We need a control unit for the automatic RF match on our sputtering systems. Today the operator chases reflected power by hand every time the target changes. The unit should watch the RF on its way to the matching network and drive the network's two motors, so that SWR stays at 1.4 or below once the plasma is lit. Operators strike in manual and then switch to auto. There are five targets, and each needs its own load setting, trimmed from the front while watching the reflected-power meter. A setting has to stay put, and nobody should be able to shift it by brushing past.

It goes in the service rack: 19-inch, 2U, hung from its front panel with no shelf, with 1U left empty above for air. Keep it within 380 mm behind the panel, cables not counted, and under 5 kg so one technician can hold it while the screws go in. The room is 15 to 40 °C. No fan, and no opening that lets a 12 mm fingertip in. Supply is 117 V, 60 Hz. The RF is 2 kW at 13.56 MHz in 50 ohms, on type N cables in and out, and all of it can come back during a strike without arcing. The motors take 117 V at up to 0.5 A each, and the load motor has a feedback potentiometer. The system's cables already end in MIL-DTL-5015 plugs: shell 22 with 19 contacts for the 117 V, and shell 18 with 10 for the low-voltage signals.

We'll build about 100 a year. Aim for $1,200 each, parts and labour, with no more than $3,000 spent on tooling in total. On the bench, a technician should reach the fuses by taking off one cover and swap the electronics without a soldering iron.

## Design

**What the RF and the rack ask for**

2 kW in 50 ohms is √(2000 × 50) = 316 V and 6.3 A. With everything reflected, the worst place on the line sees twice that: 632 V, or about 890 V peak, and 12.6 A. The sensing line must carry this a few centimetres from circuits that work in volts.

The rack load is a cantilever. At the 5 kg limit, with the weight centred some 150 mm behind the panel, the moment is 5 × 9.81 × 0.15 = 7.4 N·m. The rack slots, 76.2 mm apart, take it as about 48 N each.

**Knowing which way to turn the motors**

Reflected power alone says how bad the match is, not which way to go, so a servo fed only by that must hunt. I sample the line's current and voltage instead. Their phase gives the tune motor a direction. The load motor follows a preset, compared with the feedback potentiometer in the match. That gives five 1 kilohm presets, one for each target, chosen by the system's low-voltage contacts.

**Where the 2 kW line goes**

Inside the case, the line would sit beside the control board. The bay to the right of the board is 63.5 mm wide, so the line would have to lie fore and aft, with one connector facing into the case. Standing the sensor straight out of the rear wall fails too: 280.5 mm of case, 105 mm of box and 18.7 mm of jack make 404 mm, over the 380 limit.

So the line runs sideways in its own closed box on the outside of the rear wall. The box is 105 x 68 x 43 mm with its lid and has an N jack at each end. Only three thin coaxial cables pass through the wall, in a grommet.

**The line and its two samples**

The conductor is a 6 mm copper rod, silver plated. A 30-turn winding on a ferrite ring takes 6.3 / 30 = 0.21 A from it. A strap around an insulating sleeve picks up the voltage through the capacitance to the rod.

The ring would pick up voltage as well, so a brass tube stands between rod and winding as a screen. It is earthed at one end only; earthed at both, it would be a shorted turn through the core. Two PTFE sleeves carry the tube on their spigots. Its bore is 14 mm, which leaves 4 mm to the rod, the shortest path from the rod to earth.

A trimmer with a choke across it sets the phase of the voltage sample. It faces the rear, so it can be turned with the lid on.

**Five settings that nobody can brush**

Presets mounted on the panel would be simplest, but their 16 mm shafts would stick out about 13 mm at the front, and the panel would carry all their wiring. I put them on a bracket inside. The slotted shafts end 11 mm behind the panel's front face, each behind a bushing with a 6.4 mm bore that admits a screwdriver. Friction in the presets' own bushes holds the setting. At 31.5 mm pitch, the 28 mm bodies clear each other by 3.5 mm.

The bracket earns its place twice more. Its rib stiffens the bottom plate, and its two posts support the front of the cover, where the panel has no ledge.

**A case light enough to hang**

The sheet parts hold about 660 cm³ of metal. In steel that is 5.2 kg, over the limit before any electronics. In aluminium 5052-H32 it is 1.8 kg. The panel is 3 mm, the bracket 2 mm and the rest 1.5 mm.

The panel bends between the rack slots and the case screws, 26.5 mm apart: 48 N × 26.5 mm over a 39.5 x 3 mm section gives about 22 MPa, far below the alloy's yield of about 160 MPa.

The cover is perforated with 4 mm holes, 36% open, so warm air leaves straight above the board without a fan.

**Keeping 117 V apart**

All 117 V enters by the shell 22 receptacle and the system's low-voltage signals by the shell 18. Each has its own loom and clamp. Protective earth goes directly from its receptacle to a stud on the rear wall, not through the board. The board's five plugs have 4, 5, 6, 7 and 10 poles, so a misplaced plug shows at once.

**Making 100 a year with little tooling**

A die-cast sensor box would need a mould costing several times the tooling budget. The box is laser cut as one blank, folded with five bends and welded at four seams. The lid is a flat laser-cut plate. The case walls and bracket are laser cut and folded, the panel and bottom plate only cut. Bends have an inside radius of one thickness, and holes keep clear of them. Clinched nuts, studs and standoffs give threads that 1.5 mm sheet cannot.

The cover has about 3,200 whole holes. At even half a second each, a laser would need nearly half an hour, so a cluster tool in a turret punch makes them.

Rod, sleeves and choke former are turned. The screen is sawn from stock tube. The strap is cut from soft copper and rolled. Coils are wound and varnished. The control board is FR4 with through-hole parts. Switch, presets, connectors, clamps, trimmer and fasteners are bought.

**Order of assembly**

1. Press the fasteners into the sheets.
2. Build the line on the bench, with its sleeves, screen, toroid, strap and coax.
3. Fit trimmer and one jack to the sensor box, then the line, then the second jack. Solder both ends and add the choke.
4. Fix the box to the rear wall, add the receptacles and their looms, and close the lid.
5. Wire the presets on their bracket and screw it to the bottom plate. Join sides, rear wall and bottom.
6. Fit the board and plug it in, then add the panel with its switch. Test and align, and fit the cover last.

**Check against the brief**

- 2U rack panel: met, 482.6 x 88 mm, slots on 465.1 x 76.2 mm.
- Space above: open. The rubber bumper on the cover stands 8 mm above the panel, in the 1U that is to stay empty for air. It must come off unless the buyer agrees to it.
- Depth: met, 329 mm of the allowed 380 behind the panel, at the trimmer's shaft.
- Mass under 5 kg: to be weighed. Sheet metal, bare board, presets and connectors come to about 2.3 kg; the board's components are extra.
- No fingertip: met. Cover holes are 4 mm and screwdriver ports 6.4 mm, against a 12 mm fingertip. The 13 mm port in the sensor lid is backed by the trimmer's tab.
- Five settings, trimmed from the front and safe from a knock: met, with slotted shafts that end 11 mm behind the panel's face.
- SWR of 1.4: to be tested with a match and plasma.
- Full reflection without arcing: to be tested; the rod's shortest path to earth is 4 mm for 890 V peak, and the contacts inside the N jacks are only about 2.5 mm apart.
- 15 to 40 °C without a fan: to be tested. The bottom plate has no vents, so fresh air must also come in through the cover; the board's temperature rise has to be worked out first.
- Hung from the panel: met on stress, 22 MPa in the panel and about 46 MPa in the side walls' front flanges (74 N × 8.25 mm over 35.5 x 1.5 mm), against the same 160 MPa.
- The system's cables: met on connector types, with type N jacks, a shell 22 with 19 contacts and a shell 18 with 10. Room for the type N cables is open, as told below.
- Manual strike, then auto, and 0.5 A at 117 V for each motor: to be tested. A rocker on the panel selects the mode. The board's circuit and parts aren't in the model yet, and their ratings must be worked out.
- Service: met in layout. Four screws free the cover, and the two fuses will sit on the board beneath it; so far only the holes for their holders are drawn. The board comes out after five plugs, one clamp with its pillar, and twelve screws.
- $1,200 each and $3,000 of tooling: not costed. Folded sheet, bought connectors and one part for both side walls serve them. Both sums need quotes before release, with the cluster tool included.

Trade-offs, and what they leave open:

- The trimmer's shaft stands 5.5 mm proud of the sensor lid and can be knocked during service. It needs a cap or guard, which isn't in the model yet.
- Two perforations break into each corner screw hole of the cover, so those screws need a light hand until the pattern leaves these perforations out.
- The strap's coax is part of the tuned circuit and must keep its length.
- Swapping the toroid's two leads reverses the tune motor, so its direction is checked at alignment.
- One N jack has 78 mm to the next connector's flange, and the other about 72 mm to the side of a 450 mm rack opening, so both cables may need right-angle plugs. I still have to ask the buyer for the cables' plugs and bend radius.

design.py (build123d, millimetres) builds the pieces and their assembly, and ends with product, the parts list, where each made piece names the folder of its shop programs. Its other words: bodies: what moves as one, the first standing still; joins: how the copies of a body hold; joints: a tree, each at 0 in the pose drawn; holds_by: the pair that keeps a setting, or hand, or load; stops: copies that meet at the end of a range; order: each copy with the way it comes from, and how far; show: about six seconds of the product at work; stands: false if it is held, hung or bolted down; mounted: what a wall, door or bench holds; part_of: the larger machine; in_place: wound, tied or threaded where it sits; yearly: how many are made in a year; spec: the ratings, loads, sizes and flows of such a product; harnesses: wires and cables with their ends, holds and runs, cut to length. Part 1 of 2:

FILE: design.py
"""Servo control unit for the RF match of a sputtering system: a 2U rack case with an RF sensor on its back."""
from math import cos, dist, radians, sin

from build123d import *

# Holes for metric screws and self-clinching fasteners
M3_CLEAR, M4_CLEAR, M3_CLINCH, M4_CLINCH, WASHER_T = 3.4, 4.5, 4.2, 5.4, 0.5

# Front panel, EIA-310 2U; its back is y = 0
PANEL_W, PANEL_H, PANEL_T, PANEL_R = 482.6, 88, 3, 1
RACK_PITCH, RACK_SLOT = (465.1, 76.2), (10.3, 6.8)
MID_Z = PANEL_H / 2
SNAP_GRIP = PANEL_T + 0.2  # the barbs of switch and bushings reach behind the paint
PORT_PITCH, PORT_HOLE, PORT_BODY = 31.5, 9.6, 9.4  # the hole is 9.5 once painted
PORT_XS = [-91 + k * PORT_PITCH for k in range(5)]
SWITCH_X, BEZEL, BEZEL_OPENING, BEZEL_T = -149.5, (24.5, 15), (19, 10.5), 1.5
SWITCH_WINDOW, SWITCH_BODY, SWITCH_DEPTH = (22.1, 12.6), (21.8, 12.3), 16
SWITCH_TAGS = {str(3 * pole + k + 1): (7 * (k - 1), 3 - 6 * pole) for pole in range(2) for k in range(3)}
ROCKER_R, ROCKER_W, ROCKER_PIVOT, ROCKER_HALF, ROCKER_TILT = 11, 9.6, 5, 38, 14

# Chassis
BODY_W, SIDE_L, WALL_H = 430, 279, 79
SHEET, LEDGE, END_FLANGE, NOTCH = 1.5, 15, 16, 4
LEDGE_INSET, FLANGE_INSET = 8.5, 9  # of the clinch nuts, from the outside of their wall
REAR_Y, FLOOR_Z, TOP_Z = SIDE_L + SHEET, MID_Z - WALL_H / 2, MID_Z + WALL_H / 2
SCREW_X, WALL_SCREW_PITCH, LEDGE_PITCH = BODY_W / 2 - FLANGE_INSET, 50, 124
WALL_SCREWS = [(i * SCREW_X, MID_Z + k * WALL_SCREW_PITCH / 2) for i in (-1, 1) for k in (-1, 1)]
LEDGE_HOLES = [(i * (BODY_W / 2 - LEDGE_INSET), SIDE_L / 2 + k * LEDGE_PITCH) for i in (-1, 1) for k in (-1, 0, 1)] + [(0, REAR_Y - LEDGE_INSET)]
COVER_SCREWS = [LEDGE_HOLES[k] for k in (0, 2, 3, 5)]  # the corners; the three middle holes stay empty

# Cover, perforated out to its edges
PERF_D, PERF_X, PERF_Y, PERF_COLUMNS, PERF_ROWS = 4, 6.4, 5.5, 66, 50
COVER_W, COVER_L, COVER_T, COVER_Y = PERF_COLUMNS * PERF_X, PERF_ROWS * PERF_Y, 1.5, SIDE_L / 2
COVER_HOLES = [(x, y - COVER_Y) for x, y in LEDGE_HOLES]
BUMPER_AT = (27 * PERF_X, COVER_Y + 3 * PERF_Y)  # it stands 8 above the panel, and needs that room in the rack
BUMPER_D, BUMPER_TOP, BUMPER_H, BUMPER_RECESS, BUMPER_FLOOR = 21, 17, 11, 8.5, 2.5

# Presets, MIL-PRF-94 style RV4, and their bracket
PRESET_Y, PRESET_D, PRESET_L, PRESET_TURN = 24, 28, 14, 300
BUSH_D, BUSH_PITCH, BUSH_L = 9.53, 0.794, 9.5  # 3/8-32 UNEF
SHAFT_D, SHAFT_L, PEG_X, PEG, PRESET_TAG = 6.35, 16, 13.5, (0.8, 3.2, 1.8), (5, -8)
BUSH_HOLE, PEG_HOLE = 9.8, 3.6
BRACKET_T, BRACKET_FOOT, BRACKET_ROW, BRACKET_PITCH, BRACKET_SCREWS = 2, 26, 12, 60, 7
BRACKET_RIB, BRACKET_WEB, POST_W, POST_PITCH = (396, 18), (216, 54), 20, 140
BRACKET_Y = PRESET_Y - BRACKET_T
BRACKET_HOLES = [((k - BRACKET_SCREWS // 2) * BRACKET_PITCH, BRACKET_Y + BRACKET_ROW) for k in range(BRACKET_SCREWS)]
# The presets' loom is tied under them, through pairs of holes; the switch's runs above them, on saddle mounts on an ear and a post
TIE_PITCH, TIE_HOLE, PRESET_LOOM_Z, SWITCH_LOOM_Z = 7, 3.2, 21, 68
MOUNT_SIZE, MOUNT_H, MOUNT_FLOOR, MOUNT_WELL, MOUNT_SLOT, MOUNT_BRIDGE = (9, 11), 7, 2, 6.6, (3.2, 1.4), 1.2
EAR = 14, 72
EAR_X = (EAR[0] - BRACKET_WEB[0]) / 2
SWITCH_TIES = [(x, SWITCH_LOOM_Z) for x in (EAR_X, -POST_PITCH / 2)]
PRESET_TIES = [(x + PORT_PITCH / 2, PRESET_LOOM_Z) for x in PORT_XS]

# Control board on standoffs
BOARD_W, BOARD_L, BOARD_T, BOARD_AT, BOARD_MARGIN, STANDOFF_L = 340, 206, 1.6, (-20, 148), 7, 12
BOARD_Z = FLOOR_Z - SHEET + STANDOFF_L
BOARD_SCREWS = [(BOARD_AT[0] + i * (BOARD_W / 2 - BOARD_MARGIN), BOARD_AT[1] + k * (BOARD_L / 2 - BOARD_MARGIN))
                for i in (-1, 0, 1) for k in (-1, 0, 1)]
BOARD_SCREWS += [(62, 62), (-180, 181), (-114, 52)]  # beside the load amplifier's socket, the power terminal and a fuse
POWER_PILLAR, PILLAR_HOLE = (-141, 225), 3.5  # it carries the clamp of the 117 V loom, over 4 mm from live copper
BOARD_HOLES = BOARD_SCREWS + [POWER_PILLAR]
FUSES, FUSE_HOLE = [(-173, 205), (-114, 62)], 2.7  # middles of the two 5 x 20 holders

# Headers of the pluggable terminals on the board: pole 1, and the net of each pole; no two have as many poles
TERMINALS = {"Power": dict(ref="J8", at=(-165.5, 181), nets="FEED TUNE_REV TUNE_FWD LOAD_FWD LOAD_REV CLUTCH NEUTRAL".split()),
             "Select": dict(ref="J41", at=(-62, 245.5), nets="POS2 POS3 POS4 POS5 GND POTS WIPER INTERLOCK PLASMA IN_AUTO".split()),
             "Sensor": dict(ref="J1", at=(118, 245.5), nets="STRAP CTA CTB GND".split()),
             "Switch": dict(ref="J2", at=(-46, 62), nets="AUTO GND IN_AUTO LOAD_ON INTERLOCK".split()),
             "Preset": dict(ref="J3", at=(-10, 62), nets="P1 P2 P3 P4 P5 POTS".split())}

# Receptacles, MIL-DTL-5015 shells 22 (1 3/8-18 UNEF) and 18 (1 1/8-18 UNEF); rings of contacts are (count, radius)
# All 117 V goes through the control receptacle, and all low voltage through the select receptacle
CONTROL = dict(x=-150, z=43, flange=41.3, holes=31.75, thread=34.93, back=32, pins="VNPRSTUABCDEFGHJKLM", rings=[(1, 0), (6, 5.5), (12, 11)])
SELECT = dict(x=-85, z=37, flange=34.9, holes=27, thread=28.58, back=25, pins="IJABCDEFGH", rings=[(2, 2.5), (8, 7.5)])
SHELL_FLANGE, SHELL_NOSE, SHELL_BACK, SHELL_PITCH, TAG_L = 3, 21, 14, 1.411, 5
EARTH_X, EARTH_D, LUG_T, LUG_L, BARREL_D = -188, 4, 0.5, 10, 3.4

# Nylon P-clamps, as (bore, screw to loom); those of the select and sensor looms stand on spacers, on flush studs (x, z) of the rear wall
CLAMP_W, CLAMP_T, CLAMPS = 10, 1.2, {"Power": (8, 14), "Select": (6.4, 12), "Sensor": (5.5, 11)}
CLAMP_STUDS, SPACER_L = {"Select": (-64, 57), "Sensor": (94, 53)}, 18

# Sensor box; places on it are (x, y, z) from the middle of the face that sits on the rear wall
BOX_AT = Vector(82, REAR_Y, 46.5)
BOX_L, BOX_H, BOX_D = 105, 68, 41.5  # without the lid
SEAM, RELIEF, TAB_W, TAB_H = 0.2, 3.2, 18, 19.5
PILLAR_PITCH, PILLAR_L = (88, 53), BOX_D - SHEET
PILLARS = [(i * PILLAR_PITCH[0] / 2, k * PILLAR_PITCH[1] / 2) for i in (-1, 1) for k in (-1, 1)]
LEAD_AT, LEAD_HOLE, GROMMET_HOLE, STUD_AT, STUD_D = (-10, 16), 16, 9.5, (12, 22), 3
LINE_Y = 22
JACK_FLANGE, JACK_FLANGE_T, JACK_HOLES, JACK_HOLE, JACK_NOSE, JACK_BOSS = 25.4, 2, 18.2, 16, 18.7, 5  # type N, UG-58A/U
JACK_THREAD, JACK_PITCH, JACK_THREAD_Z, JACK_PIN, JACK_PIN_L = 15.88, 1.058, (6.5, 17.2), 3, 10  # 5/8-24 UNEF
CHOKE_AT = (34, 18)

# Inside the sensor
ROD_D, ROD_L, SOCKET_D, SOCKET_L, CHAMFER = 6, 83, 3.2, 5, 0.5
SOLDER_HOLE, SOLDER_AT = 2, ROD_L / 2 - 3.5
CORE_OD, CORE_ID, CORE_W, CORE_R, WINDING = 29, 19, 7.5, 0.6, 0.6
TOROID_W = CORE_W + 2 * WINDING
SCREEN_D, SCREEN_WALL, SCREEN_L = 17, 1.5, 25.7  # passes the smallest wound bore, 17.3
SLEEVE_D, SLEEVE_L, SLEEVE_BORE, SPIGOT_D, SPIGOT_L = 22, 18, 6.1, 13.8, 13
CLIP_X, CLIP_D, CLIP_T, GROOVE_D, GROOVE_W = SPIGOT_L + SLEEVE_L + 0.1, 11, 0.7, 5, 0.75  # DIN 6799
STRAP_X, STRAP_W, STRAP_T, STRAP_WRAP, STRAP_TAIL = -22, 10, 0.5, 300, 8  # 1.3 pF to the rod: 36 mA at 2 kW
TRIMMER_D, TRIMMER_H, TRIMMER_BUSH, TRIMMER_BUSH_L, TRIMMER_HOLE, ROTOR_D = 16, 22, 6, 7.5, 6.2, 3.5
TRIMMER_Z, TRIMMER_PORT, STATOR_POST = -21.5, 13, 3
FORMER_D, FORMER_L, CHOKE_L, CHOKE_START = 8, 34, 18, 14  # 27 turns give 2.4 uH
FORMER_TAP, FORMER_DRILL = 8, 10.5  # M3

# Turns that point a piece's own z to the front, rear, left, right and down
FRONT, REAR, LEFT, RIGHT, DOWN = (90, 0, 0), (-90, 0, 0), (0, -90, 0), (0, 90, 0), (180, 0, 0)
ON = (Align.CENTER, Align.CENTER, Align.MIN)
UNDER = (Align.CENTER, Align.CENTER, Align.MAX)


def polar(r, degrees):
    """A point at an angle from the second axis."""
    return r * sin(radians(degrees)), r * cos(radians(degrees))


def turned(*outline):
    """A half section (r, z) revolved about z."""
    with BuildPart() as p:
        with BuildSketch(Plane.XZ):
            Polygon(*outline, align=None)
        revolve(axis=Axis.Z)
    return p.part


def channel(plane, width, length, ledge=LEDGE, t=SHEET):
    """A web on z = 0 with a ledge folded up along each edge, at an inside radius of one thickness."""
    with BuildPart() as p:
        with BuildSketch(plane):
            with Locations((0, ledge)):
                RectangleRounded(width, 2 * ledge, 2 * t)
                RectangleRounded(width - 2 * t, 2 * (ledge - t), t, mode=Mode.SUBTRACT)
                Rectangle(width, ledge, align=(Align.CENTER, Align.MIN), mode=Mode.SUBTRACT)
        extrude(amount=length / 2, both=True)
    return p.part


def perforations():
    """The cover's staggered holes by (row, column)."""
    return {(row, column): ((column + row % 2 / 2) * PERF_X - COVER_W / 2, row * PERF_Y - COVER_L / 2)
            for row in range(PERF_ROWS + 1) for column in range(PERF_COLUMNS + 1 - row % 2)}


def contacts(shell):
    return dict(zip(shell["pins"], [polar(r, 360 * k / n) for n, r in shell["rings"] for k in range(n)]))


# ---- Case

def make_front_panel():
    with BuildPart() as p:
        with BuildSketch():
            RectangleRounded(PANEL_W, PANEL_H, PANEL_R)
            with GridLocations(*RACK_PITCH, 2, 2):
                SlotOverall(*RACK_SLOT, mode=Mode.SUBTRACT)
            with GridLocations(2 * SCREW_X, WALL_SCREW_PITCH, 2, 2):
                Circle(M4_CLEAR / 2, mode=Mode.SUBTRACT)
            with Locations([(x, 0) for x in PORT_XS]):
                Circle(PORT_HOLE / 2, mode=Mode.SUBTRACT)
            with Locations((SWITCH_X, 0)):
                Rectangle(*SWITCH_WINDOW, mode=Mode.SUBTRACT)
        extrude(amount=PANEL_T)
    return p.part


def make_side_wall():
    with BuildPart() as p:
        add(channel(Plane.YZ, WALL_H, SIDE_L - 2 * NOTCH))
        add(channel(Plane.XZ, SIDE_L, WALL_H - 2 * NOTCH, END_FLANGE))  # flanges for panel and rear wall
        with BuildSketch(Plane.XZ), Locations((0, LEDGE_INSET)), GridLocations(LEDGE_PITCH, 0, 3, 1):
            Circle(M3_CLINCH / 2)
        extrude(amount=WALL_H, both=True, mode=Mode.SUBTRACT)
        with BuildSketch(Plane.YZ), Locations((0, FLANGE_INSET)), GridLocations(WALL_SCREW_PITCH, 0, 2, 1):
            Circle(M4_CLINCH / 2)
        extrude(amount=SIDE_L, both=True, mode=Mode.SUBTRACT)
    return p.part


def make_rear_wall():
    ledge_l = BODY_W - 2 * LEDGE - 1
    with BuildPart() as p:
        with BuildSketch():
            RectangleRounded(BODY_W, WALL_H, PANEL_R)
            with GridLocations(0, WALL_H, 1, 2):  # bend reliefs
                Rectangle(ledge_l + 2 * SHEET, 2 * NOTCH, mode=Mode.SUBTRACT)
        extrude(amount=SHEET)
        add(channel(Plane.YZ, WALL_H, ledge_l))
        with BuildSketch(Plane.XZ), Locations((0, LEDGE_INSET)):
            Circle(M3_CLINCH / 2)
        extrude(amount=WALL_H, both=True, mode=Mode.SUBTRACT)
        with BuildSketch():
            with GridLocations(2 * SCREW_X, WALL_SCREW_PITCH, 2, 2):
                Circle(M4_CLEAR / 2)
            for shell in (CONTROL, SELECT):
                with Locations((shell["x"], shell["z"] - MID_Z)):
                    Circle(shell["back"] / 2 + 0.25)
                    with GridLocations(shell["holes"], shell["holes"], 2, 2):
                        Circle(M3_CLINCH / 2)
            with Locations((EARTH_X, 0)):
                Circle(EARTH_D / 2)
            with Locations([(x, z - MID_Z) for x, z in CLAMP_STUDS.values()]):
                Circle(STUD_D / 2)
            with Locations((BOX_AT.X, BOX_AT.Z - MID_Z)):
                with Locations(PILLARS):
                    Circle(M3_CLINCH / 2)
                with Locations(LEAD_AT):
                    Circle(GROMMET_HOLE / 2)
        extrude(amount=SHEET, mode=Mode.SUBTRACT)
    return p.part


def make_cover():
    holes = perforations().values()
    broken = [(x, y) for x, y in holes if abs(x) > (COVER_W - PERF_D) / 2 or abs(y) > (COVER_L - PERF_D) / 2
              or any(dist((x, y), screw) < PERF_D for screw in COVER_HOLES)]
    with BuildSketch() as blank:  # the edges and the screw holes cut through the pattern where they fall
        Rectangle(COVER_W, COVER_L)
        with Locations(broken):
            Circle(PERF_D / 2, mode=Mode.SUBTRACT)
        with Locations(COVER_HOLES):
            Circle(M3_CLEAR / 2, mode=Mode.SUBTRACT)
    whole = [Pos(at) * Wire.make_circle(PERF_D / 2) for at in holes if at not in broken]
    with BuildPart() as p:
        extrude(Face(blank.face().outer_wire(), [*blank.face().inner_wires(), *whole]), amount=COVER_T, dir=(0, 0, 1), clean=False)
    return p.part


def make_bottom_plate():
    with BuildPart() as p:
        with BuildSketch():
            RectangleRounded(COVER_W, COVER_L, PANEL_R)
            with Locations((0, -COVER_Y)):
                with Locations(LEDGE_HOLES + BRACKET_HOLES):
                    Circle(M3_CLEAR / 2, mode=Mode.SUBTRACT)
                with Locations(BOARD_HOLES):
                    Circle(M3_CLINCH / 2, mode=Mode.SUBTRACT)
        extrude(amount=SHEET)
    return p.part


def make_preset_bracket():  # its rib stiffens the bottom plate, and the cover's front rests on its two posts
    with BuildPart() as p:
        with Locations((0, -WALL_H / 2)):
            add(channel(Plane.YZ, 2 * WALL_H, BRACKET_RIB[0], BRACKET_FOOT, BRACKET_T))
        with BuildSketch():
            with Locations((0, WALL_H / 2)):
                Rectangle(*BRACKET_RIB, align=UNDER[1:])
                Rectangle(*BRACKET_WEB, align=UNDER[1:])
                with GridLocations(POST_PITCH, 0, 2, 1):
                    RectangleRounded(POST_W, WALL_H, PANEL_R, align=UNDER[1:])
                with Locations((EAR_X, 0)):
                    RectangleRounded(*EAR, PANEL_R, align=UNDER[1:])
            with Locations([(x, 0) for x in PORT_XS]):
                Circle(BUSH_HOLE / 2, mode=Mode.SUBTRACT)
                with Locations((PEG_X, 0)):  # takes the peg that keeps the preset from turning
                    Circle(PEG_HOLE / 2, mode=Mode.SUBTRACT)
            with Locations([(x, MID_Z - z) for x, z in PRESET_TIES]), GridLocations(0, TIE_PITCH, 1, 2):
                Circle(TIE_HOLE / 2, mode=Mode.SUBTRACT)
            with Locations([(x, MID_Z - z) for x, z in SWITCH_TIES]):
                Circle(M3_CLINCH / 2, mode=Mode.SUBTRACT)
        extrude(amount=BRACKET_FOOT, mode=Mode.INTERSECT)
        with BuildSketch(Plane.XZ), Locations([(x, BRACKET_ROW) for x, _ in BRACKET_HOLES]):
            Circle(M3_CLINCH / 2)
        extrude(amount=-WALL_H, mode=Mode.SUBTRACT)
    return p.part


def make_control_board():
    with BuildPart() as p:
        Box(BOARD_W, BOARD_L, BOARD_T, align=ON)
        with Locations(-Vector(BOARD_AT)):
            with Locations(BOARD_SCREWS):
                Hole(1.6)
            with Locations(POWER_PILLAR):
                Hole(PILLAR_HOLE / 2)
            with Locations(FUSES):
                Hole(FUSE_HOLE / 2)
    return p.part


# ---- RF sensor

def make_sensor_box():
    # One blank: both ends fold down from the top, the base from the top and the bottom from the base; the four hidden seams are welded
    with BuildPart() as p:
        with Locations(Rotation(REAR)):  # base, top and bottom
            add(channel(Plane.YZ, BOX_H, BOX_L - 2 * (SHEET + SEAM), BOX_D))
        with BuildSketch(Plane.XZ), Locations((0, BOX_H / 2)), GridLocations(BOX_L, 0, 2, 1):
            Rectangle(2 * RELIEF, 2 * RELIEF)
        extrude(amount=-BOX_D, mode=Mode.SUBTRACT)
        with BuildPart():  # top and ends, with the bend's radius between them and reliefs at the base
            with Locations(Location((0, BOX_D / 2, BOX_H / 2), DOWN)):
                add(channel(Plane.XZ, BOX_L, BOX_D, BOX_H))
            with Locations((0, 0, BOX_H / 2)):
                Box(BOX_L, 2 * RELIEF, 2 * RELIEF, mode=Mode.SUBTRACT)
        with Locations((STRAP_X, BOX_D, -BOX_H / 2)):  # a tab, folded in from the rim, holds the trimmer toward the rear
            Box(TAB_W + 2 * SHEET, 2 * NOTCH, 2 * NOTCH, mode=Mode.SUBTRACT)
        with BuildPart(), Locations((STRAP_X, 0, -BOX_H / 2)):
            add(channel(Plane.YZ, 2 * BOX_D, TAB_W, TAB_H))
            split(bisect_by=Plane.ZX.offset(BOX_D / 2))
        with Locations(Location((STRAP_X, BOX_D, TRIMMER_Z), REAR)):
            Hole(TRIMMER_HOLE / 2, SHEET)
        with BuildSketch(Plane.XZ):
            with Locations(PILLARS):
                Circle(M3_CLEAR / 2)
            with Locations(LEAD_AT):
                Circle(LEAD_HOLE / 2)
            with Locations(STUD_AT):
                Circle(STUD_D / 2)
        extrude(amount=-SHEET, mode=Mode.SUBTRACT)
        with BuildSketch(Plane.YZ), Locations((LINE_Y, 0)):  # seats of the N jacks
            Circle(JACK_HOLE / 2)
            with GridLocations(JACK_HOLES, JACK_HOLES, 2, 2):
                Circle(M3_CLINCH / 2)
        extrude(amount=BOX_L, both=True, mode=Mode.SUBTRACT)
        with Locations(Location((-BOX_L / 2, *CHOKE_AT), LEFT)):
            Hole(M3_CLEAR / 2, SHEET)
    return p.part


def make_sensor_lid():
    with BuildPart() as p:
        with BuildSketch() as outline:
            Rectangle(BOX_L, BOX_H)
            fillet(outline.vertices().group_by(Axis.Y)[-1], 2 * SHEET)
            fillet(outline.vertices().group_by(Axis.Y)[0], PANEL_R)
        extrude(amount=SHEET)
        with Locations(PILLARS):
            Hole(M3_CLEAR / 2)
        with Locations((STRAP_X, TRIMMER_Z)):
            Hole(TRIMMER_PORT / 2)
    return p.part


def make_conductor():
    with BuildPart() as p:
        Cylinder(ROD_D / 2, ROD_L / 2, align=ON)
        chamfer(p.edges().sort_by(Axis.Z)[-1], CHAMFER)
        with Locations((0, 0, ROD_L / 2)):  # socket for the jack's pin
            add(turned((0, 0), (SOCKET_D / 2, 0), (SOCKET_D / 2, -SOCKET_L), (0, -SOCKET_L - 0.3 * SOCKET_D)), mode=Mode.SUBTRACT)
        with Locations(Location((0, 0, SOLDER_AT), REAR)):  # the cross hole feeds the solder, vents the flux and shows the fill
            Hole(SOLDER_HOLE / 2)
        with Locations((0, 0, CLIP_X)):
            add(make_tube(GROOVE_D, CLIP_D, GROOVE_W), mode=Mode.SUBTRACT)
        mirror(about=Plane.XY)
    return p.part


def make_sleeve():  # its spigot carries the screen
    with BuildPart() as p:
        Cylinder(SLEEVE_D / 2, SLEEVE_L, align=UNDER)
        Cylinder(SPIGOT_D / 2, SPIGOT_L, align=ON)
        chamfer(p.edges().sort_by(Axis.Z)[-1], CHAMFER)
        Hole(SLEEVE_BORE / 2)
    return p.part


def make_toroid_screen():  # earthed at one end only, it leaves 0.06 pF between rod and winding
    return make_tube(SCREEN_D - 2 * SCREEN_WALL, SCREEN_D, SCREEN_L)


def ring(grow):
    with BuildPart() as p:
        with BuildSketch(Plane.XZ), Locations(((CORE_OD + CORE_ID) / 4, 0)):
            RectangleRounded((CORE_OD - CORE_ID) / 2 + 2 * grow, CORE_W + 2 * grow, CORE_R + grow)
        revolve(axis=Axis.Z)
    return p.part


def make_toroid_core():
    return ring(0)


def make_toroid_winding():  # 30 turns: 0.21 A from the line's 6.3 A
    with BuildPart() as p:
        add(ring(WINDING))
        add(ring(0), mode=Mode.SUBTRACT)
        with Locations((-CORE_OD / 2, 0)):  # the first and last turns part on the outside
            Box(3 * WINDING, 2, CORE_W - 2 * CORE_R, mode=Mode.SUBTRACT)
    return p.part


def make_pickup_strap():
    radius = (SLEEVE_D + STRAP_T) / 2
    with BuildPart() as p:
        with BuildSketch(Plane.XZ) as section, Locations((radius, 0)):
            Rectangle(STRAP_T, STRAP_W)
        revolve(axis=Axis.Z, revolution_arc=STRAP_WRAP)
        extrude(section.sketch, amount=STRAP_TAIL)
    return p.part


def make_choke_former():
    with BuildPart() as p:
        Cylinder(FORMER_D / 2, FORMER_L, align=UNDER)
        chamfer(p.edges().sort_by(Axis.Z)[-1], CHAMFER)
        add(turned((0, 0), (1.5, 0), (1.5, -FORMER_TAP), (1.25, -FORMER_TAP), (1.25, -FORMER_DRILL), (0, -FORMER_DRILL - 0.75)), mode=Mode.SUBTRACT)
    return p.part


def make_choke_winding():
    return make_tube(FORMER_D, FORMER_D + 2 * WINDING, CHOKE_L)


# ---- Bought parts

def make_tube(bore, outside, length):
    with BuildPart() as p:
        Cylinder(outside / 2, length, align=ON)
        Hole(bore / 2)
    return p.part


def make_pan_screw(d, length):
    head, high = {3: (5.6, 2.4), 4: (8, 3.1)}[d]
    with BuildPart() as p:
        Cylinder(head / 2, high, align=ON)
        fillet(p.edges().sort_by(Axis.Z)[-1], 0.55 * high)
        Cylinder(d / 2, length, align=UNDER)
        with BuildSketch(Plane.XY.offset(high)):
            Rectangle(d, d / 4)
            Rectangle(d / 4, d)
        extrude(amount=-d / 2, mode=Mode.SUBTRACT)
    return p.part


def make_cap_screw(length):
    with BuildPart() as p:
        Cylinder(2.75, 3, align=ON)
        Cylinder(1.5, length, align=UNDER)
        with BuildSketch(Plane.XY.offset(3)):
            RegularPolygon(1.25, 6, major_radius=False)
        extrude(amount=-1.6, mode=Mode.SUBTRACT)
    return p.part


def make_nut(d, flats, high):
    with BuildPart() as p:
        with BuildSketch():
            RegularPolygon(flats / 2, 6, major_radius=False)
        extrude(amount=high)
        Hole(d / 2)
    return p.part


def make_clinch_nut(d, shank, body, high):
    return turned((d / 2, -0.9), (shank / 2, -0.9), (shank / 2, 0), (body / 2, 0), (body / 2, high), (d / 2, high))


def make_stud(d, length):
    return turned((0, 0), (d / 2, 0), (d / 2, length - CHAMFER), (d / 2 - CHAMFER, length), (0, length))


def make_pillar():
    with BuildPart() as p:
        with BuildSketch():
            RegularPolygon(2.75, 6, major_radius=False)
        extrude(amount=PILLAR_L)
        Cylinder(1.5, 6, align=UNDER)
        with Locations((0, 0, PILLAR_L)):
            Hole(1.5, 10)
    return p.part


def make_stop_ring():
    with BuildPart() as p:
        add(make_tube(GROOVE_D, CLIP_D, CLIP_T))
        Box(CLIP_D, 4.1, CLIP_T, align=(Align.MIN, Align.CENTER, Align.MIN), mode=Mode.SUBTRACT)
    return p.part


def make_lug(d, crimp=False):
    with BuildPart() as p:
        with BuildSketch():
            Circle(d + 0.5)
            Rectangle(LUG_L, 3.5, align=(Align.MIN, Align.CENTER))
        extrude(amount=LUG_T)
        Hole(d / 2 + 0.15)
        if crimp:
            with Locations(Location((LUG_L - 3, 0, BARREL_D / 2 + 0.1), RIGHT)):
                add(make_tube(2, BARREL_D, 5))
    return p.part


def make_clamp(bore, reach):  # a P-clamp, screwed shut
    with BuildPart() as p:
        with BuildSketch(Plane.YZ):
            with Locations((reach, 0)):
                Rectangle(reach + CLAMP_W / 2, 2 * CLAMP_T, align=(Align.MAX, Align.MIN))
            with Locations((reach, bore / 2 + CLAMP_T)):
                Circle(bore / 2 + CLAMP_T)
                Circle(bore / 2, mode=Mode.SUBTRACT)
        extrude(amount=CLAMP_W / 2, both=True)
        Hole(M3_CLEAR / 2)
    return p.part


def make_tie_mount():  # a saddle over a sunk screw; the tie passes through both cheeks, above the head
    with BuildPart() as p:
        Box(*MOUNT_SIZE, MOUNT_H, align=ON)
        with Locations((0, 0, MOUNT_H)):
            CounterBoreHole(M3_CLEAR / 2, MOUNT_WELL / 2, MOUNT_H - MOUNT_FLOOR)
        with Locations((0, 0, MOUNT_H - MOUNT_BRIDGE)):
            Box(MOUNT_SLOT[0], MOUNT_SIZE[1], MOUNT_SLOT[1], align=UNDER, mode=Mode.SUBTRACT)
    return p.part


def make_bumper():
    with BuildPart() as p:
        Cone(BUMPER_D / 2, BUMPER_TOP / 2, BUMPER_H, align=ON)
        fillet(p.edges().sort_by(Axis.Z)[-1], 2.5)
        with Locations((0, 0, BUMPER_H)):
            CounterBoreHole(M3_CLEAR / 2, BUMPER_RECESS / 2, BUMPER_H - BUMPER_FLOOR)
        fillet(p.edges().group_by(Axis.Z)[-1].sort_by(SortBy.RADIUS)[0], 1)
    return p.part


def make_port_bushing():
    r, back = PORT_BODY / 2, -SNAP_GRIP
    with BuildPart() as p:
        add(turned((3.2, -10), (r - 0.3, -10), (r + 0.5, back), (r, back), (r, 0), (6.25, 0), (6.25, 0.4), (5.5, 0.9), (3.7, 0.9), (3.2, 0.4)))
        with Locations((0, 0, -1)):  # slits free the barbs
            Box(12, 1, 9, align=UNDER, mode=Mode.SUBTRACT)
            Box(1, 12, 9, align=UNDER, mode=Mode.SUBTRACT)
    return p.part


def make_switch_bezel():
    with BuildPart() as p:
        Box(*BEZEL, BEZEL_T, align=ON)
        chamfer(p.edges().group_by(Axis.Z)[-1], 0.6)
        Box(*BEZEL_OPENING, BEZEL_T, align=ON, mode=Mode.SUBTRACT)
    return p.part


def make_mode_switch():
    wide, high = SWITCH_BODY
    reach, rise = polar(ROCKER_R + 0.7, ROCKER_HALF + ROCKER_TILT)
    with BuildPart() as p:
        Box(*BEZEL_OPENING, BEZEL_T, align=ON)
        Box(wide, high, SWITCH_DEPTH, align=UNDER)
        with BuildSketch(Plane.XZ):  # snap wings
            Polygon((-wide / 2, -9), (wide / 2, -9), (wide / 2 + 0.6, -SNAP_GRIP), (-wide / 2 - 0.6, -SNAP_GRIP), align=None)
        extrude(amount=2.5, both=True)
        with Locations([(x, y, -SWITCH_DEPTH) for x, y in SWITCH_TAGS.values()]):
            Box(0.8, 2.8, TAG_L, align=UNDER)
        with BuildSketch(Plane.XZ), Locations((0, -ROCKER_PIVOT)):  # the well, whose flanks stop the rocker
            Polygon((0, 0), (reach, rise), (reach, ROCKER_R), (-reach, ROCKER_R), (-reach, rise), align=None)
            Circle(2.05)
        extrude(amount=ROCKER_W / 2 + 0.15, both=True, mode=Mode.SUBTRACT)
        with Locations((0, 0, -ROCKER_PIVOT)):
            Cylinder(1.05, high, rotation=FRONT, mode=Mode.SUBTRACT)
    return p.part


def make_rocker():
    with BuildPart() as p:
        with BuildSketch(Plane.XZ):
            with BuildLine():
                flanks = Polyline(polar(ROCKER_R, -ROCKER_HALF), (0, 0), polar(ROCKER_R, ROCKER_HALF))
                ThreePointArc(flanks @ 1, (0, 7.8), flanks @ 0)
            make_face()
            Circle(2)
        extrude(amount=ROCKER_W / 2, both=True)
        Cylinder(1, 12, rotation=FRONT)
    return p.part


def make_preset():
    with BuildPart() as p:
        Cylinder(PRESET_D / 2, PRESET_L, align=UNDER)
        Cylinder(BUSH_D / 2, BUSH_L, align=ON)
        Cylinder(SHAFT_D / 2 + 0.025, BUSH_L, align=ON, mode=Mode.SUBTRACT)
        with Locations((PEG_X, 0)):
            Box(*PEG, align=ON)
        with Locations((0, PRESET_TAG[1], -PRESET_L)), GridLocations(PRESET_TAG[0], 0, 3, 1):
            Box(2.5, 0.6, TAG_L, align=UNDER)
    return p.part


def make_slotted_shaft(d, length):
    with BuildPart() as p:
        Cylinder(d / 2, length, align=ON)
        with Locations((0, 0, length)):
            Box(d, d / 5, d / 4, align=UNDER, mode=Mode.SUBTRACT)
    return p.part


def make_receptacle(shell):
    with BuildPart() as p:
        with BuildSketch():
            RectangleRounded(shell["flange"], shell["flange"], 3.5)
            with GridLocations(shell["holes"], shell["holes"], 2, 2):
                Circle(1.6, mode=Mode.SUBTRACT)
        extrude(amount=SHELL_FLANGE)
        add(make_tube(shell["thread"] - 5, shell["thread"], SHELL_NOSE))
        Cylinder(shell["back"] / 2, SHELL_BACK, align=UNDER)
        with Locations((0, 2.5 - shell["thread"] / 2)):  # key
            Box(1.6, 2.4, SHELL_NOSE - 2, align=ON)
        with Locations(list(contacts(shell).values())):
            Cylinder(0.8, SHELL_NOSE - 7, align=ON)
            Cylinder(1.2, SHELL_BACK + TAG_L, align=UNDER)
    return p.part


def make_n_jack():
    r, (start, end) = JACK_THREAD / 2, JACK_THREAD_Z
    with BuildPart() as p:
        with BuildSketch():
            RectangleRounded(JACK_FLANGE, JACK_FLANGE, 2)
            with GridLocations(JACK_HOLES, JACK_HOLES, 2, 2):
                Circle(1.6, mode=Mode.SUBTRACT)
        extrude(amount=JACK_FLANGE_T)
        add(turned((0, -JACK_BOSS), (7.8, -JACK_BOSS), (7.8, 0), (7, 0), (7, start), (r, start), (r, end), (7, end), (7, JACK_NOSE), (0, JACK_NOSE)))
        Cylinder(JACK_PIN / 2, JACK_BOSS + JACK_PIN_L, align=UNDER)
        with Locations((0, 0, JACK_NOSE - 9.1)):  # outer contact and centre socket, MIL-STD-348
            Cylinder(4.05, 9.1, align=ON, mode=Mode.SUBTRACT)
            add(make_tube(1.7, JACK_PIN, 5.2))
    return p.part


def make_phase_trimmer():
    with BuildPart() as p:
        Cylinder(TRIMMER_D / 2, TRIMMER_H, align=ON)
        Cylinder(TRIMMER_BUSH / 2, TRIMMER_BUSH_L, align=UNDER)
        Cylinder(ROTOR_D / 2 + 0.025, TRIMMER_BUSH_L, align=UNDER, mode=Mode.SUBTRACT)
        with Locations((0, -TRIMMER_Z - SLEEVE_D / 2 - STRAP_T, TRIMMER_H)):  # stator post, under the strap's tail
            Box(STATOR_POST, 2 * STATOR_POST, STATOR_POST, align=(Align.CENTER, Align.MAX, Align.MIN))
    return p.part


def make_grommet():
    r = GROMMET_HOLE / 2
    return turned((3, -2), (7, -2), (7, 0), (r, 0), (r, SHEET), (7, SHEET), (7, SHEET + 2), (3, SHEET + 2))


def in_box(x, y, z):
    return tuple(BOX_AT + (x, y, z))


TRIMMER_AT = in_box(STRAP_X, BOX_D - SHEET, TRIMMER_Z)
CHOKE_X = SHEET - BOX_L / 2 + LUG_T
SHELL_SCREWS = [(s["x"] + i * s["holes"] / 2, s["z"] + k * s["holes"] / 2) for s in (CONTROL, SELECT) for i in (-1, 1) for k in (-1, 1)]
JACK_SCREWS = [(LINE_Y + i * JACK_HOLES / 2, k * JACK_HOLES / 2) for i in (-1, 1) for k in (-1, 1)]
ENDS = ((-1, LEFT), (1, RIGHT))
CLAMP_SEATS = {"Power": Location((*POWER_PILLAR, BOARD_Z + BOARD_T + PILLAR_L), (0, 0, 90)),
               **{name: Location((x, SIDE_L - SPACER_L, z), FRONT) for name, (x, z) in CLAMP_STUDS.items()}}

if __name__ == "__main__":
    side, bushing, preset, shaft = make_side_wall(), make_port_bushing(), make_preset(), make_slotted_shaft(SHAFT_D, SHAFT_L)
    jack, sleeve, jack_screw, bush_nut = make_n_jack(), make_sleeve(), make_cap_screw(6), make_nut(BUSH_D, 12.7, 2.4)
    short3, screw3, screw4 = make_pan_screw(3, 6), make_pan_screw(3, 8), make_pan_screw(4, 8)
    washer, standoff, stop_ring = make_tube(3.2, 7, WASHER_T), make_tube(3, M3_CLINCH, STANDOFF_L), make_stop_ring()
    stud, pillar, lug, toothed = make_stud(STUD_D, 8), make_pillar(), make_lug(3), make_tube(4.3, 8, WASHER_T)
    clinch3, clinch4 = make_clinch_nut(3, M3_CLINCH, 6.3, 1.5), make_clinch_nut(4, M4_CLINCH, 7.9, 2)
    assembly = Compound(children=[
        Location((0, 0, MID_Z), FRONT) * make_front_panel(),  # Front panel-1
        *[Location((i * BODY_W / 2, SIDE_L / 2, MID_Z), (90, -90 * i, 0)) * side for i in (-1, 1)],  # Side wall
        Location((0, REAR_Y, MID_Z), FRONT) * make_rear_wall(),  # Rear wall-1
        Location((0, COVER_Y, TOP_Z)) * make_cover(),  # Cover-1
        Location((0, COVER_Y, FLOOR_Z - SHEET)) * make_bottom_plate(),  # Bottom plate-1
        *[Location((x, y, z), way) * clinch3 for x, y in LEDGE_HOLES for z, way in ((TOP_Z - SHEET, DOWN), (FLOOR_Z + SHEET, (0, 0, 0)))],  # Ledge nut
        *[Location((x, y, z), way) * clinch4 for x, z in WALL_SCREWS for y, way in ((SHEET, REAR), (SIDE_L - SHEET, FRONT))],  # Flange nut
        *[Location((x, -PANEL_T, z), FRONT) * screw4 for x, z in WALL_SCREWS],  # Panel screw
        *[Location((x, REAR_Y, z), REAR) * screw4 for x, z in WALL_SCREWS],  # Rear screw
        *[Location((x, y, TOP_Z + COVER_T)) * short3 for x, y in COVER_SCREWS],  # Cover screw
        *[Location((x, y, FLOOR_Z - SHEET), DOWN) * short3 for x, y in LEDGE_HOLES],  # Bottom screw
        Location((*BUMPER_AT, TOP_Z + COVER_T)) * make_bumper(),  # Bumper-1
        Location((*BUMPER_AT, TOP_Z + COVER_T + BUMPER_FLOOR)) * make_pan_screw(3, 10),  # Bumper screw-1
        Location((*BUMPER_AT, TOP_Z), DOWN) * washer,  # Washer-1
        Location((*BUMPER_AT, TOP_Z - WASHER_T), DOWN) * make_nut(3, 5.5, 4),  # Bumper nut-1
        *[Location((x, -PANEL_T, MID_Z), FRONT) * bushing for x in PORT_XS],  # Port bushing
        Location((SWITCH_X, -PANEL_T, MID_Z), FRONT) * make_mode_switch(),  # Mode switch-1
        Location((SWITCH_X, -PANEL_T, MID_Z), FRONT) * make_switch_bezel(),  # Switch bezel-1
        Location((SWITCH_X, ROCKER_PIVOT - PANEL_T, MID_Z), (90, -ROCKER_TILT, 0)) * make_rocker(),  # Rocker-1
        Location((0, BRACKET_Y, MID_Z), REAR) * make_preset_bracket(),  # Preset bracket-1
        *[Location((x, y, FLOOR_Z + BRACKET_T)) * clinch3 for x, y in BRACKET_HOLES],  # Bracket nut
        *[Location((x, y, FLOOR_Z - SHEET), DOWN) * short3 for x, y in BRACKET_HOLES],  # Bracket screw
        *[Location((x, PRESET_Y, MID_Z), FRONT) * preset for x in PORT_XS],  # Preset
        *[Location((x, PRESET_Y, MID_Z), FRONT) * shaft for x in PORT_XS],  # Preset shaft
        *[Location((x, BRACKET_Y, MID_Z), FRONT) * bush_nut for x in PORT_XS],  # Preset nut
        *[Location((x, PRESET_Y, z), REAR) * make_tie_mount() for x, z in SWITCH_TIES],  # Tie mount
        *[Location((x, BRACKET_Y, z), FRONT) * clinch3 for x, z in SWITCH_TIES],  # Mount nut
        *[Location((x, PRESET_Y + MOUNT_FLOOR, z), REAR) * screw3 for x, z in SWITCH_TIES],  # Mount screw
        *[Location((x, y, FLOOR_Z - SHEET)) * standoff for x, y in BOARD_HOLES],  # Standoff
        Location((*BOARD_AT, BOARD_Z)) * make_control_board(),  # Control board-1
        *[Location((x, y, BOARD_Z + BOARD_T)) * screw3 for x, y in BOARD_SCREWS],  # Board screw
        Location((*POWER_PILLAR, BOARD_Z + BOARD_T)) * pillar,  # Clamp pillar-1
        *[Location((x, REAR_Y, z), FRONT) * stud for x, z in CLAMP_STUDS.values()],  # Clamp stud
        *[Location((x, SIDE_L, z), FRONT) * make_nut(STUD_D, 5.5, SPACER_L) for x, z in CLAMP_STUDS.values()],  # Clamp spacer
        CLAMP_SEATS["Power"] * make_clamp(*CLAMPS["Power"]),  # Power clamp-1
        CLAMP_SEATS["Select"] * make_clamp(*CLAMPS["Select"]),  # Select clamp-1
        CLAMP_SEATS["Sensor"] * make_clamp(*CLAMPS["Sensor"]),  # Sensor clamp-1
        *[seat * Pos(0, 0, 2 * CLAMP_T) * washer for seat in CLAMP_SEATS.values()],  # Clamp washer
        *[seat * Pos(0, 0, 2 * CLAMP_T + WASHER_T) * screw3 for seat in CLAMP_SEATS.values()],  # Clamp screw
        Location((CONTROL["x"], REAR_Y, CONTROL["z"]), REAR) * make_receptacle(CONTROL),  # Control receptacle-1
        Location((SELECT["x"], REAR_Y, SELECT["z"]), REAR) * make_receptacle(SELECT),  # Select receptacle-1
        *[Location((x, SIDE_L, z), FRONT) * clinch3 for x, z in SHELL_SCREWS],  # Receptacle nut
        *[Location((x, REAR_Y + SHELL_FLANGE, z), REAR) * screw3 for x, z in SHELL_SCREWS],  # Receptacle screw
        Location((EARTH_X, REAR_Y, MID_Z), FRONT) * make_stud(EARTH_D, 12),  # Earth stud-1
        *[Location((EARTH_X, SIDE_L - k * (WASHER_T + LUG_T), MID_Z), FRONT) * toothed for k in (0, 1)],  # Toothed washer
        Location((EARTH_X, SIDE_L - WASHER_T, MID_Z), (90, 0, 90)) * make_lug(EARTH_D, crimp=True),  # Earth lug-1
        Location((EARTH_X, SIDE_L - 2 * WASHER_T - LUG_T, MID_Z), FRONT) * make_nut(EARTH_D, 7, 3.2),  # Earth nut-1
        Location(BOX_AT) * make_sensor_box(),  # Sensor box-1
        Location(in_box(0, BOX_D + SHEET, 0), FRONT) * make_sensor_lid(),  # Sensor lid-1
        *[Location(in_box(x, -SHEET, z), FRONT) * clinch3 for x, z in PILLARS],  # Box nut
        *[Location(in_box(x, SHEET, z), REAR) * pillar for x, z in PILLARS],  # Box pillar
        *[Location(in_box(x, BOX_D + SHEET, z), REAR) * screw3 for x, z in PILLARS],  # Lid screw
        Location(in_box(STUD_AT[0], 0, STUD_AT[1]), REAR) * stud,  # Screen stud-1
        Location(in_box(STUD_AT[0], SHEET, STUD_AT[1]), (-90, 0, 90)) * lug,  # Screen lug-1
        Location(in_box(STUD_AT[0], SHEET + LUG_T, STUD_AT[1]), (-90, 0, 180)) * lug,  # Screen lug-2
        Location(in_box(STUD_AT[0], SHEET + 2 * LUG_T, STUD_AT[1]), REAR) * make_nut(STUD_D, 5.5, 4),  # Screen nut-1
        Location(in_box(LEAD_AT[0], 0, LEAD_AT[1]), FRONT) * make_grommet(),  # Grommet-1
        *[Location(in_box(i * BOX_L / 2, LINE_Y, 0), way) * jack for i, way in ENDS],  # N jack
        *[Location(in_box(i * (BOX_L / 2 + JACK_FLANGE_T), y, z), way) * jack_screw for i, way in ENDS for y, z in JACK_SCREWS],  # Jack screw
        *[Location(in_box(-i * (BOX_L / 2 - SHEET), y, z), way) * clinch3 for i, way in ENDS for y, z in JACK_SCREWS],  # Jack nut
        Location(in_box(0, LINE_Y, 0), RIGHT) * make_conductor(),  # Conductor-1
        *[Location(in_box(-i * SPIGOT_L, LINE_Y, 0), way) * sleeve for i, way in ENDS],  # Sleeve
        *[Location(in_box(i * CLIP_X, LINE_Y, 0), way) * stop_ring for i, way in ENDS],  # Stop ring
        Location(in_box(-SCREEN_L / 2, LINE_Y, 0), RIGHT) * make_toroid_screen(),  # Toroid screen-1
        Location(in_box(-TOROID_W / 2, LINE_Y, 0), RIGHT) * make_tube(SCREEN_D, CORE_ID - 2 * WINDING, TOROID_W),  # Toroid bed-1
        Location(in_box(0, LINE_Y, 0), RIGHT) * make_toroid_core(),  # Toroid core-1
        Location(in_box(0, LINE_Y, 0), RIGHT) * make_toroid_winding(),  # Toroid winding-1
        Location(in_box(STRAP_X, LINE_Y, 0), RIGHT) * make_pickup_strap(),  # Pickup strap-1
        Location(TRIMMER_AT, FRONT) * make_phase_trimmer(),  # Phase trimmer-1
        Location(TRIMMER_AT, REAR) * make_slotted_shaft(ROTOR_D, TRIMMER_BUSH_L + 1),  # Trimmer rotor-1
        Location(in_box(STRAP_X, BOX_D, TRIMMER_Z), REAR) * make_nut(TRIMMER_BUSH, 10, 3),  # Trimmer nut-1
        Location(in_box(CHOKE_X, *CHOKE_AT), LEFT) * make_choke_former(),  # Choke former-1
        Location(in_box(CHOKE_X + CHOKE_START, *CHOKE_AT), RIGHT) * make_choke_winding(),  # Choke winding-1
        Location(in_box(CHOKE_X, *CHOKE_AT), (0, -90, -90)) * lug,  # Choke lug-1
        Location(in_box(-BOX_L / 2, *CHOKE_AT), LEFT) * washer,  # Washer-2
        Location(in_box(-BOX_L / 2 - WASHER_T, *CHOKE_AT), LEFT) * make_cap_screw(8),  # Choke screw-1
    ])


# ---- Wiring

FORWARD, BACK, ACROSS, LEFTWARD, RISE, FALL = (0, -1, 0), (0, 1, 0), (1, 0, 0), (-1, 0, 0), (0, 0, 1), (0, 0, -1)
COAX_D, LOOM_D, EYE = 2.5, 4.8, 1.5  # RG-316, 50 ohm; the thickest loom on the bracket; from a tag's tip to its eye

LOOM_Y, PRESET_EYE_Y, LUG_EYE = PRESET_Y + LOOM_D / 2, PRESET_Y + PRESET_L + TAG_L - EYE, LUG_L - EYE
STRAP_R, COIL_R, TOROID_R = SLEEVE_D / 2 + STRAP_T, FORMER_D / 2 + WINDING, CORE_OD / 2 + WINDING
PRESETS = range(1, len(PORT_XS) + 1)

# For each net: its pin or tag, its wire and its amps. Line and neutral lie ahead of the 2 A fuse; the tune motor's idle lead carries 182 V
POWER_WIRES = {"FEED": ("G", "AWG18 600 V black", 1.4), "NEUTRAL": ("B", "AWG18 600 V grey", 1.4), "CLUTCH": ("A", "AWG20 600 V red", 0.2),
               "TUNE_REV": ("L", "AWG20 600 V violet", 0.5), "TUNE_FWD": ("M", "AWG20 600 V blue", 0.5),
               "LOAD_FWD": ("C", "AWG20 600 V brown", 0.5), "LOAD_REV": ("D", "AWG20 600 V orange", 0.5)}
SELECT_WIRES = {"POS2": ("A", "AWG22 brown", 0.04), "POS3": ("B", "AWG22 red", 0.04), "POS4": ("C", "AWG22 orange", 0.04), "POS5": ("D", "AWG22 yellow", 0.04),
                "GND": ("E", "AWG22 black", 0.25), "POTS": ("F", "AWG22 blue", 0.02), "WIPER": ("G", "AWG22 violet", 0.02),
                "INTERLOCK": ("H", "AWG22 grey", 0.1), "PLASMA": ("I", "AWG22 pink", 0.001), "IN_AUTO": ("J", "AWG22 white", 0.1)}
SWITCH_WIRES = {"AUTO": ("1", "AWG22 brown", 0.002), "GND": ("2", "AWG22 black", 0.1), "IN_AUTO": ("3", "AWG22 white", 0.1),
                "LOAD_ON": ("5", "AWG22 yellow", 0.1), "INTERLOCK": ("6", "AWG22 grey", 0.1)}
PRESET_COLOURS = "brown", "red", "orange", "yellow", "white"
SAMPLES = {"STRAP": ("strap.1", "white", 0.15), "CTA": ("toroid.1", "red", 0.42), "CTB": ("toroid.2", "blue", 0.42)}  # amps with all power reflected


def plug(name, after="Clamp pillar-1", **more):
    """A screw plug on its header; each pole takes one wire, in a ferrule."""
    return {"board": "Control board-1", "ref": TERMINALS[name]["ref"], "after": after, **more}


def pole(name, net):
    return f"plug.{TERMINALS[name]['nets'].index(net) + 1}"


def to_plug(name, end, wires):
    return [[net, f"{end}.{pin}", pole(name, net), size, amps] for net, (pin, size, amps) in wires.items()]


def used(wires):
    return [pin for pin, _, _ in wires.values()]


def solder(on, at, out, **more):
    return {"on": on, "by": "solder", "at": at, "out": out, **more}


def tags(on, out, pins):
    """Wires soldered to several tags of one part; they gather over their middle."""
    return solder(on, [sum(values) / len(pins) for values in zip(*pins.values())], out, pins=pins)


def cups(on, shell, pins):
    return tags(on, FORWARD, {pin: (shell["x"] + x, REAR_Y - SHELL_BACK - TAG_L, shell["z"] - y) for pin, (x, y) in contacts(shell).items() if pin in pins})


def switch_tags(pins):
    return tags("Mode switch-1", BACK, {pin: (SWITCH_X + x, SWITCH_DEPTH + TAG_L - PANEL_T, MID_Z + z) for pin, (x, z) in SWITCH_TAGS.items() if pin in pins})


def preset_tags(k, out, *pins):
    return tags(f"Preset-{k}", out, {str(pin): (PORT_XS[k - 1] + (pin - 2) * PRESET_TAG[0], PRESET_EYE_Y, MID_Z + PRESET_TAG[1]) for pin in pins})


def lug_end(lug, on, at, out, thread="M3"):
    """A lug that gets its wire on the bench, and then goes on its stud or screw."""
    return {"on": on, "drawn": lug, "by": f"ring {thread}", "at": at, "out": out, "after": lug}


def choke_tail(x, y, out):
    return {"on": "Choke winding-1", "by": "lead", "at": in_box(CHOKE_X + CHOKE_START + x, CHOKE_AT[0] + y, CHOKE_AT[1]), "out": out}


def clamp(name, along):
    bore, reach = CLAMPS[name]
    loop = CLAMP_SEATS[name] * Pos(0, reach, bore / 2 + CLAMP_T)
    return {"clamp": {"by": f"{name} clamp-1", "at": tuple(loop.position), "along": along, "after": f"{name} clamp-1"}}


def tie(on, place, stand_off=0, **more):
    return {"tie": on, "at": (place[0], LOOM_Y + stand_off, place[1]), "along": ACROSS, **more}


# Looms are cut, tied and tested on a form board; every joint at a receptacle's cup or a switch tag gets a shrink sleeve
harnesses = [
    # 117 V has a loom of its own, clamped high over the board, clear of the fuse holder and of the triacs' hot resistors
    {"name": "Power loom", "after": "Receptacle screw-1",
     "ends": {"cups": cups("Control receptacle-1", CONTROL, used(POWER_WIRES)), "plug": plug("Power")},
     "holds": clamp("Power", FORWARD),
     "runs": [{"via": ["cups", 46, "clamp", 64, "plug"], "cover": "ties"}],
     "wires": to_plug("Power", "cups", POWER_WIRES)},
    # Protective earth goes straight to a stud of its own, and stays on when the board is out
    {"name": "Earth lead", "after": "Receptacle screw-1",
     "ends": {"cup": cups("Control receptacle-1", CONTROL, "V"),
              "ring": lug_end("Earth lug-1", "Earth stud-1", (EARTH_X, SIDE_L - WASHER_T - BARREL_D / 2, MID_Z + LUG_L + 2), RISE, "M4")},
     "runs": [["cup", 75, (-164, 250, 50), (-180, 264, 67), "ring"]],
     "wires": [["PE", "cup.V", "ring.1", "AWG18 600 V green-yellow"]]},
    # Its sleeve and clamp keep the select loom from the 117 V end of the board
    {"name": "Select loom", "after": "Receptacle screw-1",
     "ends": {"cups": cups("Select receptacle-1", SELECT, used(SELECT_WIRES)), "plug": plug("Select")},
     "holds": clamp("Select", ACROSS),
     "runs": [{"via": ["cups", 55, (-87, 250, 54), "clamp", 52, "plug"], "cover": "grey sleeve"}],
     "wires": to_plug("Select", "cups", SELECT_WIRES)},
    # Soldered once the switch is in the panel, and sleeved where it passes the 117 V parts; in manual tag 2 is closed to 1, in auto 2 to 3 and 5 to 6
    {"name": "Switch loom", "after": "Mode switch-1",
     "ends": {"tags": switch_tags(used(SWITCH_WIRES)), "plug": plug("Switch", after="Panel screw-1")},
     "holds": {f"tie{k}": tie(f"Tie mount-{k}", place, MOUNT_H, after="Panel screw-1") for k, place in enumerate(SWITCH_TIES, 1)},
     "runs": [{"via": ["tags", 70, (-138, 38, 54), "tie1", 31.5, "tie2", 72, "plug"], "cover": "grey sleeve"}],
     "wires": to_plug("Switch", "tags", SWITCH_WIRES)},
    # Built on the bracket before this goes into the case: a wire from each preset's first tag, and the common from the last preset
    {"name": "Preset loom", "after": "Preset nut-1",
     "ends": {**{f"preset{k}": preset_tags(k, FALL, 1) for k in PRESETS}, "common": preset_tags(5, FALL, 3), "plug": plug("Preset")},
     "holds": {f"tie{k}": tie("Preset bracket-1", place) for k, place in enumerate(PRESET_TIES, 1)},
     "runs": [*[[f"preset{k}", 35, f"tie{k}"] for k in PRESETS], ["common", 28, "tie5"], *[[f"tie{k}", 32, f"tie{k + 1}"] for k in PRESETS[:-1]],
              {"via": ["tie5", 125, (66, 38, 32), (45, 55, 52), (15, 61, 57), "plug"], "cover": "ties"}],
     "wires": [*[[f"P{k}", f"preset{k}.1", pole("Preset", f"P{k}"), f"AWG22 {colour}", 0.02] for k, colour in zip(PRESETS, PRESET_COLOURS)],
               ["POTS", "common.3", pole("Preset", "POTS"), "AWG22 blue", 0.02]]},
    # The common joins all wipers and third tags, so a lifted wiper leaves the bridge closed
    {"name": "Preset links", "after": "Preset nut-1",
     "ends": {f"preset{k}": preset_tags(k, RISE, 2, 3) for k in PRESETS},
     "runs": [[f"preset{k}", 42, f"preset{k + 1}"] for k in PRESETS[:-1]],
     "wires": [["POTS", f"preset{k}.3", f"preset{k + 1}.2", "AWG22 blue", 0.02] for k in PRESETS[:-1]]},
    {"name": "Wiper bridges", "after": "Preset nut-1",
     "ends": {f"{name}{k}": preset_tags(k, out, tag) for k in PRESETS for name, out, tag in (("wiper", ACROSS, 2), ("end", LEFTWARD, 3))},
     "runs": [[f"wiper{k}", 3, f"end{k}"] for k in PRESETS],
     "wires": [["POTS", f"wiper{k}.2", f"end{k}.3", "AWG22 bare silver", 0.02] for k in PRESETS]},
    # Three coax of one length, soldered to the line before it goes into its box; the strap's is part of the tank, and must not be cut longer
    # At each end a solder sleeve joins the braids to one pigtail, and the cores go on in coloured sleeves; the plug is fitted behind the grommet
    {"name": "Sensor loom", "after": "Pickup strap-1",
     "ends": {"strap": solder("Pickup strap-1", in_box(STRAP_X + 2, LINE_Y + 2, STRAP_R + 0.5), ACROSS),
              "toroid": solder("Toroid winding-1", in_box(-2, LINE_Y, TOROID_R + 0.5), LEFTWARD, row=BACK, pitch=3),
              "lug": lug_end("Screen lug-2", "Screen stud-1", in_box(STUD_AT[0] - LUG_EYE, SHEET + 3 * LUG_T, STUD_AT[1]), (-1, 1, 0)),
              "box": {"by": "strip", "at": in_box(LEAD_AT[0], 14, LEAD_AT[1]), "along": BACK},
              "board": {"by": "strip", "at": (120, 247, 50), "along": (0.6, -0.25, -1)},
              "plug": plug("Sensor", fitted_in_place=True)},
     "holds": clamp("Sensor", ACROSS),
     "runs": [["strap", 16, "box"], ["toroid", 13, "box"], ["lug", 22, "box"],
              {"via": ["box", 51, in_box(LEAD_AT[0], -4, LEAD_AT[1]), "clamp", 34, "board"], "cover": "shrink"}, ["board", 17, "plug"]],
     "cables": [{"kind": "RG-316 coax", "d": COAX_D, "from": "box", "to": "board",
                 "cores": [[net, net, net, colour, amps], ["GND", "GND", "GND", "silver", amps]]} for net, (_, colour, amps) in SAMPLES.items()],
     "wires": [*[[net, *way, f"AWG26 PTFE {colour}", amps] for net, (source, colour, amps) in SAMPLES.items()
                 for way in ((source, f"box.{net}"), (f"board.{net}", pole("Sensor", net)))],
               *[["GND", *way, "AWG22 PTFE black", 0.15] for way in (("lug.1", "box.GND"), ("board.GND", pole("Sensor", "GND")))]]},
    # Short and stiff: it also keeps the screen from turning
    {"name": "Screen earth", "after": "Toroid screen-1",
     "ends": {"screen": solder("Toroid screen-1", in_box(SCREEN_L / 2 - 3, LINE_Y - SCREEN_D / 2, 0), FORWARD),
              "lug": lug_end("Screen lug-1", "Screen stud-1", in_box(STUD_AT[0], SHEET + 2 * LUG_T, STUD_AT[1] - LUG_EYE), (0, 1, -1))},
     "runs": [["screen", 20, "lug"]], "wires": [["GND", "screen.1", "lug.1", "AWG20 PTFE black", 0.1]]},
